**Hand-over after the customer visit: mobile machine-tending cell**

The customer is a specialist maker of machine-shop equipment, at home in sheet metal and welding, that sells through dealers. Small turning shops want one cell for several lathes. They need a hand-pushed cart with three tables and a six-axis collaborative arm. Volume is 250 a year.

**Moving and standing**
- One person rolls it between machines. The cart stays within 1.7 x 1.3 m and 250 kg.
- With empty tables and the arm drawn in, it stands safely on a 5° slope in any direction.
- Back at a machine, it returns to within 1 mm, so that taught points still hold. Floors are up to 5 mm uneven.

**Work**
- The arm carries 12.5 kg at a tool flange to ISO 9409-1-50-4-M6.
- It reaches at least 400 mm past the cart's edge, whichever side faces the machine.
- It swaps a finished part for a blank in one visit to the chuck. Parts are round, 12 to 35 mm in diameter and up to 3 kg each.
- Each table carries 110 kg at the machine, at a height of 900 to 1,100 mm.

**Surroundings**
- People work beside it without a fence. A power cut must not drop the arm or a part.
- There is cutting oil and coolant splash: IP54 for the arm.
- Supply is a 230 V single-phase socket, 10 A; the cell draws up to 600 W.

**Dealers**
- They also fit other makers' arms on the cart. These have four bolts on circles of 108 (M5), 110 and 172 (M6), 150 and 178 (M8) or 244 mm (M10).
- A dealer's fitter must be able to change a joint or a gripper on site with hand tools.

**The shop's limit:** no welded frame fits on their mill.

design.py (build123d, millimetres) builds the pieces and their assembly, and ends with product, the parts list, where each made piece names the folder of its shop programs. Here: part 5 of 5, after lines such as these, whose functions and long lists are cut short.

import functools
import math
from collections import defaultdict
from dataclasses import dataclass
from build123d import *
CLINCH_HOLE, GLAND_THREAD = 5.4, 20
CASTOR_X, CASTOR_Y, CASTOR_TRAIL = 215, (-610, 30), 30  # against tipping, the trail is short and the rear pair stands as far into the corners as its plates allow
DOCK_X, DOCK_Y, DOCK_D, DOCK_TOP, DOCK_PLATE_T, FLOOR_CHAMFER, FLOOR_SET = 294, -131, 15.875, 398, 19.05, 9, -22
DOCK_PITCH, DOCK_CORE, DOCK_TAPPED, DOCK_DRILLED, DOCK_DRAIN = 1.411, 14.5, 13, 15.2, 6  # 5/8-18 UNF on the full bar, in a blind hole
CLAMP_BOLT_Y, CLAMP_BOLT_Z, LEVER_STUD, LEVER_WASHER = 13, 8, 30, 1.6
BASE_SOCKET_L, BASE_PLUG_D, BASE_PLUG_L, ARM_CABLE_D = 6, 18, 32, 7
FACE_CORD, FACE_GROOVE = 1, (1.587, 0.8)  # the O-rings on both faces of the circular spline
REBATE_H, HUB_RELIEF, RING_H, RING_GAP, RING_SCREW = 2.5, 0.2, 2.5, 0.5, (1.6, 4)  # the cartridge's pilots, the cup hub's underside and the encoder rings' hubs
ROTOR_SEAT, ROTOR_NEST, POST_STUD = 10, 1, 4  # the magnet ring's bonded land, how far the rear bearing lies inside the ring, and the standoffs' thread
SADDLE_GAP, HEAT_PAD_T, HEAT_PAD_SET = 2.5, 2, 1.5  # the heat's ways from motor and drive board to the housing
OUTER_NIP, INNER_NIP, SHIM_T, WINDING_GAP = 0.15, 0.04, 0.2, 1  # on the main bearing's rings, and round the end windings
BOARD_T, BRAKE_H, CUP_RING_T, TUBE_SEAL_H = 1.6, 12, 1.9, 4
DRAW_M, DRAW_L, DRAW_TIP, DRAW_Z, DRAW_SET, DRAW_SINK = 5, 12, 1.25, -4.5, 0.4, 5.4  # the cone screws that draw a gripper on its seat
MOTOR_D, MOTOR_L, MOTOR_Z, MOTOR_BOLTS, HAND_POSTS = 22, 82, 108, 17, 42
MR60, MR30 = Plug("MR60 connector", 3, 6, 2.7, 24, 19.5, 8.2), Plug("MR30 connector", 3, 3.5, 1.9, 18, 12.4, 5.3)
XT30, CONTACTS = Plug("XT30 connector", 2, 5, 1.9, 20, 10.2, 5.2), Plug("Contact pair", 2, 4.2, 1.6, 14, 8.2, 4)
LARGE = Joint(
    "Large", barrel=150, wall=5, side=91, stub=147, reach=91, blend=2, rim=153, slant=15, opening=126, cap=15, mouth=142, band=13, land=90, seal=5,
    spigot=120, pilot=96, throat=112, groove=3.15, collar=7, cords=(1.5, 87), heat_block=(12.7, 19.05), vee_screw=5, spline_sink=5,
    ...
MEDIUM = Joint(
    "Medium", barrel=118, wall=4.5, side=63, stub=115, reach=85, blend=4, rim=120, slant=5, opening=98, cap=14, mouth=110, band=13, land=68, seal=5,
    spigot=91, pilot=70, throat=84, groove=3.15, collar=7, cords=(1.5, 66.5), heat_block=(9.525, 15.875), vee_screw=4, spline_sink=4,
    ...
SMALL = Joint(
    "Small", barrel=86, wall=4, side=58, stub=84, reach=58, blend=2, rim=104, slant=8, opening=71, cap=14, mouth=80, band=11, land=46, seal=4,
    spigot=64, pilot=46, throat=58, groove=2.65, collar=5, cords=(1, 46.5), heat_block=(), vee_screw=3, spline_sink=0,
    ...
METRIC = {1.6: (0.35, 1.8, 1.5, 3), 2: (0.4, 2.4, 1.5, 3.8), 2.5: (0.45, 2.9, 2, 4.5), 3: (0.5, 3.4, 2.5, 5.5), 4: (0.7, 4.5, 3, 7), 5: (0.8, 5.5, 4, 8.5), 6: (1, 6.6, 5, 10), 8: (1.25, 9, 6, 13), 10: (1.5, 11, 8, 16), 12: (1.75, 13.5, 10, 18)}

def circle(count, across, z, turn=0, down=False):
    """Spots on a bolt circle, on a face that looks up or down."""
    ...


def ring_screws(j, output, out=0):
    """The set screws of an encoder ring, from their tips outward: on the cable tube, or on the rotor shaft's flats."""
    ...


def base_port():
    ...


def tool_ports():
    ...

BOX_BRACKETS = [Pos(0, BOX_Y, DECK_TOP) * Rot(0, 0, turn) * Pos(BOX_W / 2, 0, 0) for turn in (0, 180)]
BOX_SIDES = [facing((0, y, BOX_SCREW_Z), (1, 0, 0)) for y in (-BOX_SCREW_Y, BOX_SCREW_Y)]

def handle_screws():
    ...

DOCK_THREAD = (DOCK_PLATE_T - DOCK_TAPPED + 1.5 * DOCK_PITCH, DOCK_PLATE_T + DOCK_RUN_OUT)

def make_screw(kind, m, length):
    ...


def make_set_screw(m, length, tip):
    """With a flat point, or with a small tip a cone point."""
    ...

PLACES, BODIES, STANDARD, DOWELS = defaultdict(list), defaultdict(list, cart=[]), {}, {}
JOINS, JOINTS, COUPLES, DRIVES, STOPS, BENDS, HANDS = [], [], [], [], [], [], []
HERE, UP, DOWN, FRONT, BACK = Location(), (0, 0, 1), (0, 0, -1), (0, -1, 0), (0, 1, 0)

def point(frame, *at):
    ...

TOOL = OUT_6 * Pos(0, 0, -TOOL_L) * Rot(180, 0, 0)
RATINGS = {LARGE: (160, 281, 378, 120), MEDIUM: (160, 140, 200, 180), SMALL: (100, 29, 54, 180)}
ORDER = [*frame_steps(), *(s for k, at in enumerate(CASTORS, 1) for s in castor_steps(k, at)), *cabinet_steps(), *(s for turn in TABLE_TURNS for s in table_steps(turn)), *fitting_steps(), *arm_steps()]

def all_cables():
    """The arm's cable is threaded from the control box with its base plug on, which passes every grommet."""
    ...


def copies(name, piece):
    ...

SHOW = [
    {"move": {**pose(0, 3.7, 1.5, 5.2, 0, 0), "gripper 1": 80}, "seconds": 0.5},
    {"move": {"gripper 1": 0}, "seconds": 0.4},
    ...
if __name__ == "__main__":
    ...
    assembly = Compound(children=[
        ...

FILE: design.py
        *copies("Cap screw M8x25", make_screw("ISO4762", 8, 25)),  # Cap screw M8x25
        *copies("Button screw M3x6", make_screw("ISO7380", 3, 6)),  # Button screw M3x6
        *copies("Button screw M3x10", make_screw("ISO7380", 3, 10)),  # Button screw M3x10
        *copies("Button screw M4x4", make_screw("ISO7380", 4, 4)),  # Button screw M4x4
        *copies("Button screw M4x6", make_screw("ISO7380", 4, 6)),  # Button screw M4x6
        *copies("Button screw M4x8", make_screw("ISO7380", 4, 8)),  # Button screw M4x8
        *copies("Button screw M6x8", make_screw("ISO7380", 6, 8)),  # Button screw M6x8
        *copies("Button screw M6x10", make_screw("ISO7380", 6, 10)),  # Button screw M6x10
        *copies("Button screw M6x16", make_screw("ISO7380", 6, 16)),  # Button screw M6x16
        *copies("Set screw M1.6x4", make_set_screw(*RING_SCREW, 1.2)),  # Set screw M1.6x4
        *copies("Cone screw M5x12", make_set_screw(DRAW_M, DRAW_L, DRAW_TIP)),  # Cone screw M5x12
    ])

    WHITE, GREY, BLACK = "#ececec paint", "#d2d3d4 paint", "#262628 paint"
    STEEL, ALLOY = "mild steel S235", "aluminium 6061-T6"

    def made(names, material, finish, **more):
        return {name: {"folder": name.lower().replace(" ", "_"), "material": material, "finish": finish, **more} for name in names}

    def bought(what, material, finish, grams, **more):
        return {name: {"bought": what, "material": material, "finish": finish, "grams": weight, **more} for name, weight in grams.items()}

    def threads(spots, m, length, male=False, fine=None):
        return [{"male": male, "d": m, "pitch": fine or METRIC[m][0], "from": point(spot, 0, 0, 0), "to": point(spot, 0, 0, -length)} for spot in spots]

    def standoff(length, stud):
        ends = threads([HERE], 3, stud, True) + threads([Pos(0, 0, length)], 3, 6)
        return bought(f"male-female hexagon standoff M3 x {length} + {stud}", "brass", "nickel", {f"Standoff M3x{length}": round(0.2 * length)}, threads=ends)

    # By joint size: gear frame and its parts' grams; motor and its parts' grams; bearing numbers and grams; brake torque and grams; wave washer's force and grams.
    # The motors' continuous torque is what they give shut in their housings, with no air flow; their windings are chosen for the joints' speed at 48 V.
    # The two larger joints take high-torque gear sets. The brakes hold 1.4 times the full load and more, and slip under the gears' momentary peak.
    # Brakes, lip seals and wave washers are slim types made to the joint's sizes
    CATALOGUE = {
        LARGE: ("32, high torque", (430, 95, 365), "2.6 N m continuous at 20 A, 3.4 N m peak at 26 A", (590, 145, 305), (402, 298), (("6809", 40), ("6806", 24), ("6704", 5.9)), (2.5, 330), (75, 1.56)),
        MEDIUM: ("25, high torque", (195, 55, 170), "1.25 N m continuous at 14.5 A, 1.8 N m peak at 21 A", (270, 70, 205), (173, 127), (("6707", 15), ("6805", 22), ("6702", 3.6)), (1.3, 210), (55, 1)),
        SMALL: ("17", (68, 22, 60), "0.42 N m continuous at 4.4 A, 0.78 N m peak at 8.2 A", (98, 27, 80), (93, 67), (("6705", 7), ("6803", 8), ("6700", 1.9)), (0.6, 100), (40, 0.37)),
    }

    def joint_pieces(j):
        frame, gear_g, torque, motor_g, main_g, bearings, (hold, brake_g), (preload, washer_g) = CATALOGUE[j]
        named = lambda *names: [f"{j.name} {name}" for name in names]
        each = lambda names, grams: dict(zip(named(*names), grams))
        motor = f"frameless torque motor {j.motor[0]} x {j.motor[1]}, bore {j.motor[4]}, 48 V, {torque}, Hall sensors"
        encoder = f"magnetic ring encoder pair {j.rings[0]} and {j.rings[1]}, 5 V, absolute 20 bit and incremental, on hubs with set screws"
        pieces = {
            **made(named("housing"), "aluminium A356", WHITE),
            **made(named("cap"), "PC-ABS", "#ececec plastic"),
            **made(named("cap gasket"), "foam", "#3a3a3a plastic"),  # closed-cell NBR, for cutting oil
            **made(named("band"), "rubber NBR", "#e6e6e6 plastic"),
            **made(named("output flange", "gear housing", "cup hub", "clamp half"), "aluminium 7075-T6", "aluminium"),
            **made(named("clamp ring", "bearing plate", "motor carrier", "end plate"), ALLOY, "aluminium"),
            **made(named("rotor shaft"), "steel C45", "blackened steel"),
            **made(named("cup ring", "bearing retainer"), "structural steel S355", "blackened steel"),
            **made(named("cable tube"), "stainless steel 304", "stainless steel"),
            **made(named("drive board"), "FR4", "green"),
            **bought(f"strain wave reducer, cup component set {frame}, {RATINGS[j][0]} to 1, hollow wave generator", "alloy steel", "bright steel", each(("circular spline", "flexspline", "wave generator"), gear_g)),
            **bought(motor, "electrical steel", "dark grey steel", each(["motor stator"], motor_g)),
            **bought(motor, "copper", "copper", each(("lower winding", "upper winding"), [motor_g[1]] * 2)),
            **bought(motor, "steel ring with neodymium magnets", "nickel", each(["motor rotor"], motor_g[2:])),
            **bought("crossed roller bearing {} x {} x {}".format(*j.main), "bearing steel", "ground steel", each(("main bearing outer ring", "main bearing inner ring"), main_g)),
            **bought(f"spring-applied brake {hold} N m, 24 V, {j.brake} x {BRAKE_H}", "mild steel S235", "zinc steel", each(("brake body", "brake disc"), (0.88 * brake_g, 0.12 * brake_g))),
            **bought(encoder, "epoxy", "black plastic", each(["encoder reader"], [1])),
            **bought(f"radial shaft seal {j.land} x {j.seal_seat} x {j.seal}", "rubber NBR", "black rubber", each(["lip seal"], [j.land / 8])),
            **bought(f"radial shaft seal {j.tube[0]} x {j.tube[2]} x {TUBE_SEAL_H}, springless", "rubber FKM", "black rubber", each(["tube seal"], [j.tube[0] / 10])),
            **bought(f"wave washer for a {j.rear[1]} mm bearing, strip {j.washer[1]}, {j.washer[3]} high, {preload} N at {j.washer[2]}", "spring steel", "blackened steel", each(["wave spring"], [washer_g]), flexible=True),
            **bought(f"shim ring {j.main[0]} x {j.land}, 0.1 to 0.3 thick in steps of 0.02", "spring steel", "bright steel", each(["shim ring"], [round((j.land ** 2 - j.main[0] ** 2) * SHIM_T / 162, 1)])),
            **bought(f"cable bush for a {j.tube[1]} mm tube", "PTFE", "white plastic", each(["edge bush"], [round(j.tube[0] / 35, 2)])),
            **bought("cable tie 2.5 x 100, nylon, 80 N", "PA6", "white plastic", each(("cable tie", "side tie"), (0.15, 0.18)), flexible=True),
            **bought("two-part silicone gap filler, 3.5 W/mK, 50 Shore 00", "silicone", "#7fa8c9 plastic", each(["gap filler"], [round(0.003 * math.pi * (j.shell + SADDLE_GAP) / 2 * SADDLE_GAP * (j.z_saddle - j.z_carrier))])),
            f"{j.name} housing O-ring": {"bought": f"ORING {j.main[1]}x{j.cords[0]}", "material": "rubber NBR"},
            f"{j.name} spline O-ring": {"bought": f"ORING {j.cords[1]}x{FACE_CORD}", "material": "rubber NBR"},
            **bought(f"strain gauge bridge 350 ohm for torque, four shear rosettes on a flexible strip for a {j.neck:g} mm neck", "polyimide", "#c8862a plastic", each(["torque gauge"], [round(j.neck / 190, 1)]), flexible=True),
        }
        for output, name, bore, od in ((True, "output encoder ring", j.tube[0], j.rings[0]), (False, "rotor encoder ring", j.rear[0] - 2, j.rings[1])):
            tapped = threads(ring_screws(j, output, (od - bore) / 2), RING_SCREW[0], (od - bore) / 2)
            pieces |= bought(encoder, "stainless steel with magnetic rubber", "blackened steel", each([name], [round(0.0055 * (od ** 2 - bore ** 2) * RING_H, 1)]), threads=tapped)
        if j.heat_block:
            pieces |= made(named("heat block"), ALLOY, "aluminium")
            pieces |= bought(f"self-adhesive thermal pad, 6 W/mK, {HEAT_PAD_T} thick", "silicone", "#7fa8c9 plastic", each(["heat pad"], [round(0.003 * math.prod(j.heat_block) * HEAT_PAD_T, 1)]))
        for end, (number, grams), sizes in zip(("front", "rear", "tube"), bearings, (j.front, j.rear, j.inner)):
            rings = each((f"{end} bearing outer ring", f"{end} bearing inner ring"), (0.65 * grams, 0.35 * grams))
            pieces |= bought("deep groove ball bearing {}-2RS, {} x {} x {}".format(number, *sizes), "bearing steel", "bright steel", rings)
        return pieces

    # The pedal, which locks wheel and swivel, is drawn as one with the fork
    CASTOR = f"swivel castor with brake, 125 x 37 PU on aluminium, offset {CASTOR_TRAIL}, plate 100 x 85, 250 kg"
    GEAR_MOTOR = "planetary gear motor 22 mm, 24 V 0.9 A, 58 rpm, 2 N m, with encoder and holding brake"
    HYBRID = "circular connector M15, 48 V DC, 4 power contacts of 14 A and 4 signal contacts, IP67"
    TEACH = "teach pendant 24 V with touch screen and two-channel emergency stop"

    product = {
        "name": "Mobile machine-tending cell with a six-axis collaborative arm",
        "yearly": 250,
        "pieces": {
            **made(["Base plate", "Side rail", "Cross beam", "Shell cleat", "Bulkhead", "Grip lug", "Column", "Bolt strip", "Console", "Front shell", "Rear shell", "Shell tie", "Cover plate", "Gland plate", "Vent plate",
                    "Top cleat", "Belly plate", "Cross tube", "Port cover", "Cable hook", "Controller bracket", "Table", "Handle bracket"], STEEL, GREY),
            **made(["Table bracket"], "structural steel S355", GREY),
            **made(["Lid", "Top cover"], STEEL, BLACK),
            **made(["Column seal"], "foam", "#262628 plastic"),  # closed-cell NBR, for cutting oil
            **made(["Pendant holder"], "structural steel S355", WHITE),
            **made(["Corner stop", "Washer plate"], STEEL, "zinc steel"),
            **made(["Floor plate"], STEEL, "#e8e619 paint", threads=threads([Pos(0, 0, DOCK_PLATE_T)], DOCK_D, DOCK_TAPPED, fine=DOCK_PITCH)),
            **made(["Docking shaft"], "stainless steel 420", "stainless steel", threads=threads([Pos(0, 0, DOCK_THREAD[1])], DOCK_D, DOCK_THREAD[1] - DOCK_THREAD[0], True, DOCK_PITCH)),
            **made(["Dock clamp"], ALLOY, "black"),
            **made(["Arm base"], ALLOY, WHITE, threads=threads([base_port()], 16, 11, fine=1.5)),
            **made(["Tool flange"], ALLOY, WHITE, threads=threads(tool_ports(), 10, 13.5, fine=0.75)),
            **made(["Adapter plate", "Upper arm root", "Upper arm tube", "Upper arm end", "Forearm tube", "Forearm end", "Twin bracket", "Gripper base", "Gripper body", "Gripper cover", "Wiper plate"], ALLOY, WHITE),
            **made(["Forearm bend"], "aluminium A356", WHITE),
            **made(["Finger", "Cross finger"], "aluminium 7075-T6", "aluminium"),
            **made(["Slide plate"], "phosphor bronze", "bronze"),
            **made(["Rack", "Pinion"], "alloy steel 42CrMo4", "blackened steel"),
            **made(["Gripper board"], "FR4", "green"),
            **joint_pieces(LARGE), **joint_pieces(MEDIUM), **joint_pieces(SMALL),
            **bought(CASTOR, "mild steel S235", "zinc steel", {"Castor plate": 330, "Castor fork": 650}),
            **bought(CASTOR, "aluminium", "aluminium", {"Castor wheel": 450}),
            **bought(CASTOR, "polyurethane", "#d9a520 plastic", {"Castor tyre": 160}),
            **bought("bridge handle 146, holes 117, M6 inserts", "PA6-GF30", "black plastic", {"Bridge handle": 70}, threads=threads([spot * Rot(180, 0, 0) for spot in handle_screws()], 6, 12)),
            **bought("cylindrical handle 30 x 104 with M10 stud", "PA6-GF30 on steel", "black plastic", {"Push grip": 130}, threads=threads([HERE], 10, 20, True)),
            **bought("adjustable clamping lever M8 x 30, lever 63 mm, zinc", "zinc", "black paint", {"Clamp lever": 85}, threads=threads([HERE], 8, LEVER_STUD, True)),
            **bought("robot control box, 230 V 600 W in, 48 V 11 A out, 25 A peak, safety contactors, brake resistor, fan", "mild steel S235", "#b9bcc0 paint", {"Control box": 12000}, threads=threads([at * spot for at in BOX_BRACKETS for spot in BOX_SIDES], 6, 12)),
            **bought(TEACH, "PC-ABS", "#ececec plastic", {"Teach pendant": 1750, "Stop button": 50}),
            **bought("fused mains inlet IEC 60320 C14 with two-pole switch, 10 A 250 V, screw flange", "PA6-GF30 V0", "black plastic", {"Mains inlet": 30}),
            **bought("insulating boot for a 27.5 x 47.5 cut-out", "rubber EPDM", "black rubber", {"Inlet boot": 23}),
            **bought("ring terminal M6 for the earth wire", "copper", "tin", {"Earth tag": 1}),
            **bought("toothed lock washer DIN 6797 A 6.4", "spring steel", "zinc steel", {"Toothed washer": 0.3}),
            **bought("split nylon cable gland for cables with plugs, M20 x 1.5, grips 7 to 13 mm", "PA6", "#d8d8d8 plastic", {"Pendant gland": 13}, threads=threads([HERE], GLAND_THREAD, 7, True, 1.5)),
            **bought("locknut M20 x 1.5, nylon", "PA6", "#d8d8d8 plastic", {"Gland nut": 1.6}, threads=threads([Pos(0, 0, 5)], GLAND_THREAD, 5, fine=1.5)),
            **bought(f"{HYBRID}, panel socket with M16 x 1.5 thread", "brass and PA6", "nickel", {"Base socket": 16}, threads=threads([HERE], 16, 9, True, 1.5) + threads([Pos(0, 0, BASE_SOCKET_L + 7)], 15, 7, True, 1)),
            **bought(f"{HYBRID}, keyed cable plug with screw ring", "brass and TPU", "#d8d8d8 plastic", {"Base plug": 18}, threads=threads([Pos(0, 0, 7)], 15, 7, fine=1)),
            **bought("power connector MR60, 3 poles, right-angle socket with keyed plug, 30 A, 60 A peak", "PA6 and gilt brass", "yellow plastic", {MR60.name: 8}),
            **bought("power connector MR30, 3 poles, right-angle socket with keyed plug, 15 A, 30 A peak", "PA6 and gilt brass", "yellow plastic", {MR30.name: 2.5}),
            **bought("power connector XT30, 2 poles, right-angle socket with keyed plug, 15 A, 30 A peak", "PA6 and gilt brass", "yellow plastic", {XT30.name: 2}),
            **bought("power connector of two single 2 mm contacts in sleeves, right-angle, pin on one pole and socket on the other, 15 A", "PA6 and gilt brass", "yellow plastic", {CONTACTS.name: 1}),
            **bought("set screw with cone point ISO 4027 M5 x 12", "steel", "zinc steel", {"Cone screw M5x12": 1.3}, threads=threads([HERE], DRAW_M, DRAW_L - (DRAW_M - DRAW_TIP) / 2, True)),
            **bought("wiper lip 6 x 0.8, 50 Shore A, with a self-adhesive back, cut from the roll", "rubber NBR", "grey rubber", {f"Gripper {k} {side} wiper": 0.24 for k in (1, 2) for side in ("outer", "inner")}),
            **bought("self-adhesive grip lining 14 x 26 x 1, oil resistant", "rubber NBR", "grey rubber", {"Finger pad": 0.45}),
            **bought("self-adhesive grip lining 14 x 21.6 x 1, oil resistant", "rubber NBR", "grey rubber", {"Cross pad": 0.37}),
            **bought("push-in rubber grommet 44 x 38, for walls to 9 mm", "rubber NBR", "black rubber", {"Table grommet": 7}),
            **bought("blind rubber grommet 25", "rubber NBR", "black rubber", {"Blind grommet": 3}),
            **bought("push-in rubber grommet 25 x 19, for walls to 8 mm", "rubber NBR", "black rubber", {"Grommet": 4}),
            **bought("serrated flange nut M6, class 8, zinc plated, DIN 6923", "steel", "zinc steel", {"Flange nut M6": 3.8}, threads=threads([Pos(0, 0, 6)], 6, 6)),
            **bought("blind plug 7", "rubber NBR", "black rubber", {"Grease plug": 0.3}),
            **bought("circular connector M8 A, 4 pins, panel, front mount, 30 V, 3 A, with angled plug", "brass and TPU", "#ececec plastic", {"Tool socket": 8}, threads=threads([HERE], 10, 12, True, 0.75)),
            **bought(GEAR_MOTOR, "steel", "blackened steel", {"Gear motor": 170}, threads=threads(circle(2, MOTOR_BOLTS, 0), 2.5, 6)),
            **bought(GEAR_MOTOR, "steel", "bright steel", {"Gear motor shaft": 5}),
            **standoff(LARGE.post, POST_STUD), **standoff(SMALL.post, POST_STUD), **standoff(10, 6),
            **{name: {"bought": standard} for name, standard in DOWELS.items()},
            **bought("slotted spring pin ISO 8752 3 x 12, heavy duty, 6.32 kN", "spring steel", "oiled spring steel", {"Spring pin 3x12": 0.393}),
            **bought("slotted spring pin ISO 8752 4 x 16, heavy duty, 11.24 kN", "spring steel", "oiled spring steel", {"Spring pin 4x16": 0.933}),
            **bought("slotted spring pin ISO 8752 5 x 20, heavy duty, 17.54 kN", "spring steel", "oiled spring steel", {"Spring pin 5x20": 1.82}),
            "Nut M3": {"bought": "ISO4032 M3", "finish": "zinc steel"},
            "Lever washer": {"bought": "ISO7089 M8", "finish": "zinc steel"},
            "Clinch nut": {"bought": "CLINCH M4", "finish": "zinc steel"},
            "Earth stud": {"bought": "STUD M6x12", "finish": "zinc steel"},  # its flush head is left off
            **{name: {"bought": standard, "finish": "zinc steel"} for name, standard in STANDARD.items()},
            "Cap screw M3x10": {"bought": "ISO4762 M3x10", "finish": "blackened steel"},
        },
        "bodies": dict(BODIES),
        # Screws in tapped holes go in with medium thread locker, which also seals through holes, and the faces of the arm's sockets with flange sealant; neither is listed as a join
        # The joints' cap screws are class 12.9. "glue" is retaining compound on the joints' seats and the pinions, structural epoxy on the arm tubes and gauges, the cured gap filler, and the adhesive back of pads, wipers and column seal.
        "joins": JOINS,
        "joints": JOINTS,
        "stops": STOPS,
        "bends": BENDS,
        "couples": COUPLES,
        "drives": DRIVES,
        # The flange's rating takes in the twin tool and what its hands hold, so the three loads don't add; the drives' peak would bear even their sum.
        "tools": [{"on": "Tool flange-1", "at": point(TOOL, 0, 0, 0), "payload_kg": 12.5}, *HANDS],
        # 230 V 10 A: mains inlet, fuse and switch to the control box by a sheathed cable with earth; two more earth wires go to the rear shell's stud and the base plate's screw.
        # 48 V 11 A, 25 A peak: control box, through two contactors that the pendant's two-channel stop button opens, to the arm's cable and the base's connector (two 14 A contacts a pole).
        #   From there two fine-stranded cores and a CAN pair, all rated for torsion and tied at both ends, run from drive board to drive board: 2.5 mm2 on XT30 connectors up to the elbow, 1 mm2 for the wrists' 15 A peak. Each plug passes its cable tube's bush.
        #   Capacitors on the two large boards damp the 48 V bus. The CAN pair ends in 120 ohm in the control box, and on the J6 board, whose solder jumper is shut.
        # Each drive board: three half bridges to its motor (26, 21 or 8.2 A peak; wires of 2.5, 1.5 or 0.5 mm2 on an MR60 or MR30 connector), and an input for the Hall sensors' lead;
        #   a switch for its 24 V brake, which holds without current and, once lifted, is pulsed down to a sixth of its power; 5 V and 3.3 V for the torque gauge's lead and the encoder reader under the board.
        # 24 V 1 A to each gripper: J6 board, through the two tool sockets, to the gripper boards, whose H bridges drive the gear motors and read their encoders.
        # 24 V 0.5 A: control box to the pendant, with its data and both stop channels in one cable.
        "cables": all_cables(),
        "order": ORDER,
        "show": SHOW,
        # The cart travels with empty tables and the arm drawn in, as it stands here; it then stands a tilt of 10 degrees, whichever way base joint and castors are turned.
        # The arm is run and the tables are loaded only in the dock: a full table can tip the free cart, even with both docking shafts let down as feet.
        "carries": [{"on": [f"Table-{k}"], "newtons": 1080} for k in (1, 2, 3)],
        # Cart 150 kg, arm 33.3 kg; grippers 2.5 kg, control box 12 kg and pendant 1.8 kg are estimates.
        "spec": {"grams": 199600, "volts": 230, "watts": 600, "mates": [["Tool flange-1", "PCD 50"], ["Arm base-1", "PCD 170"]]},
    }
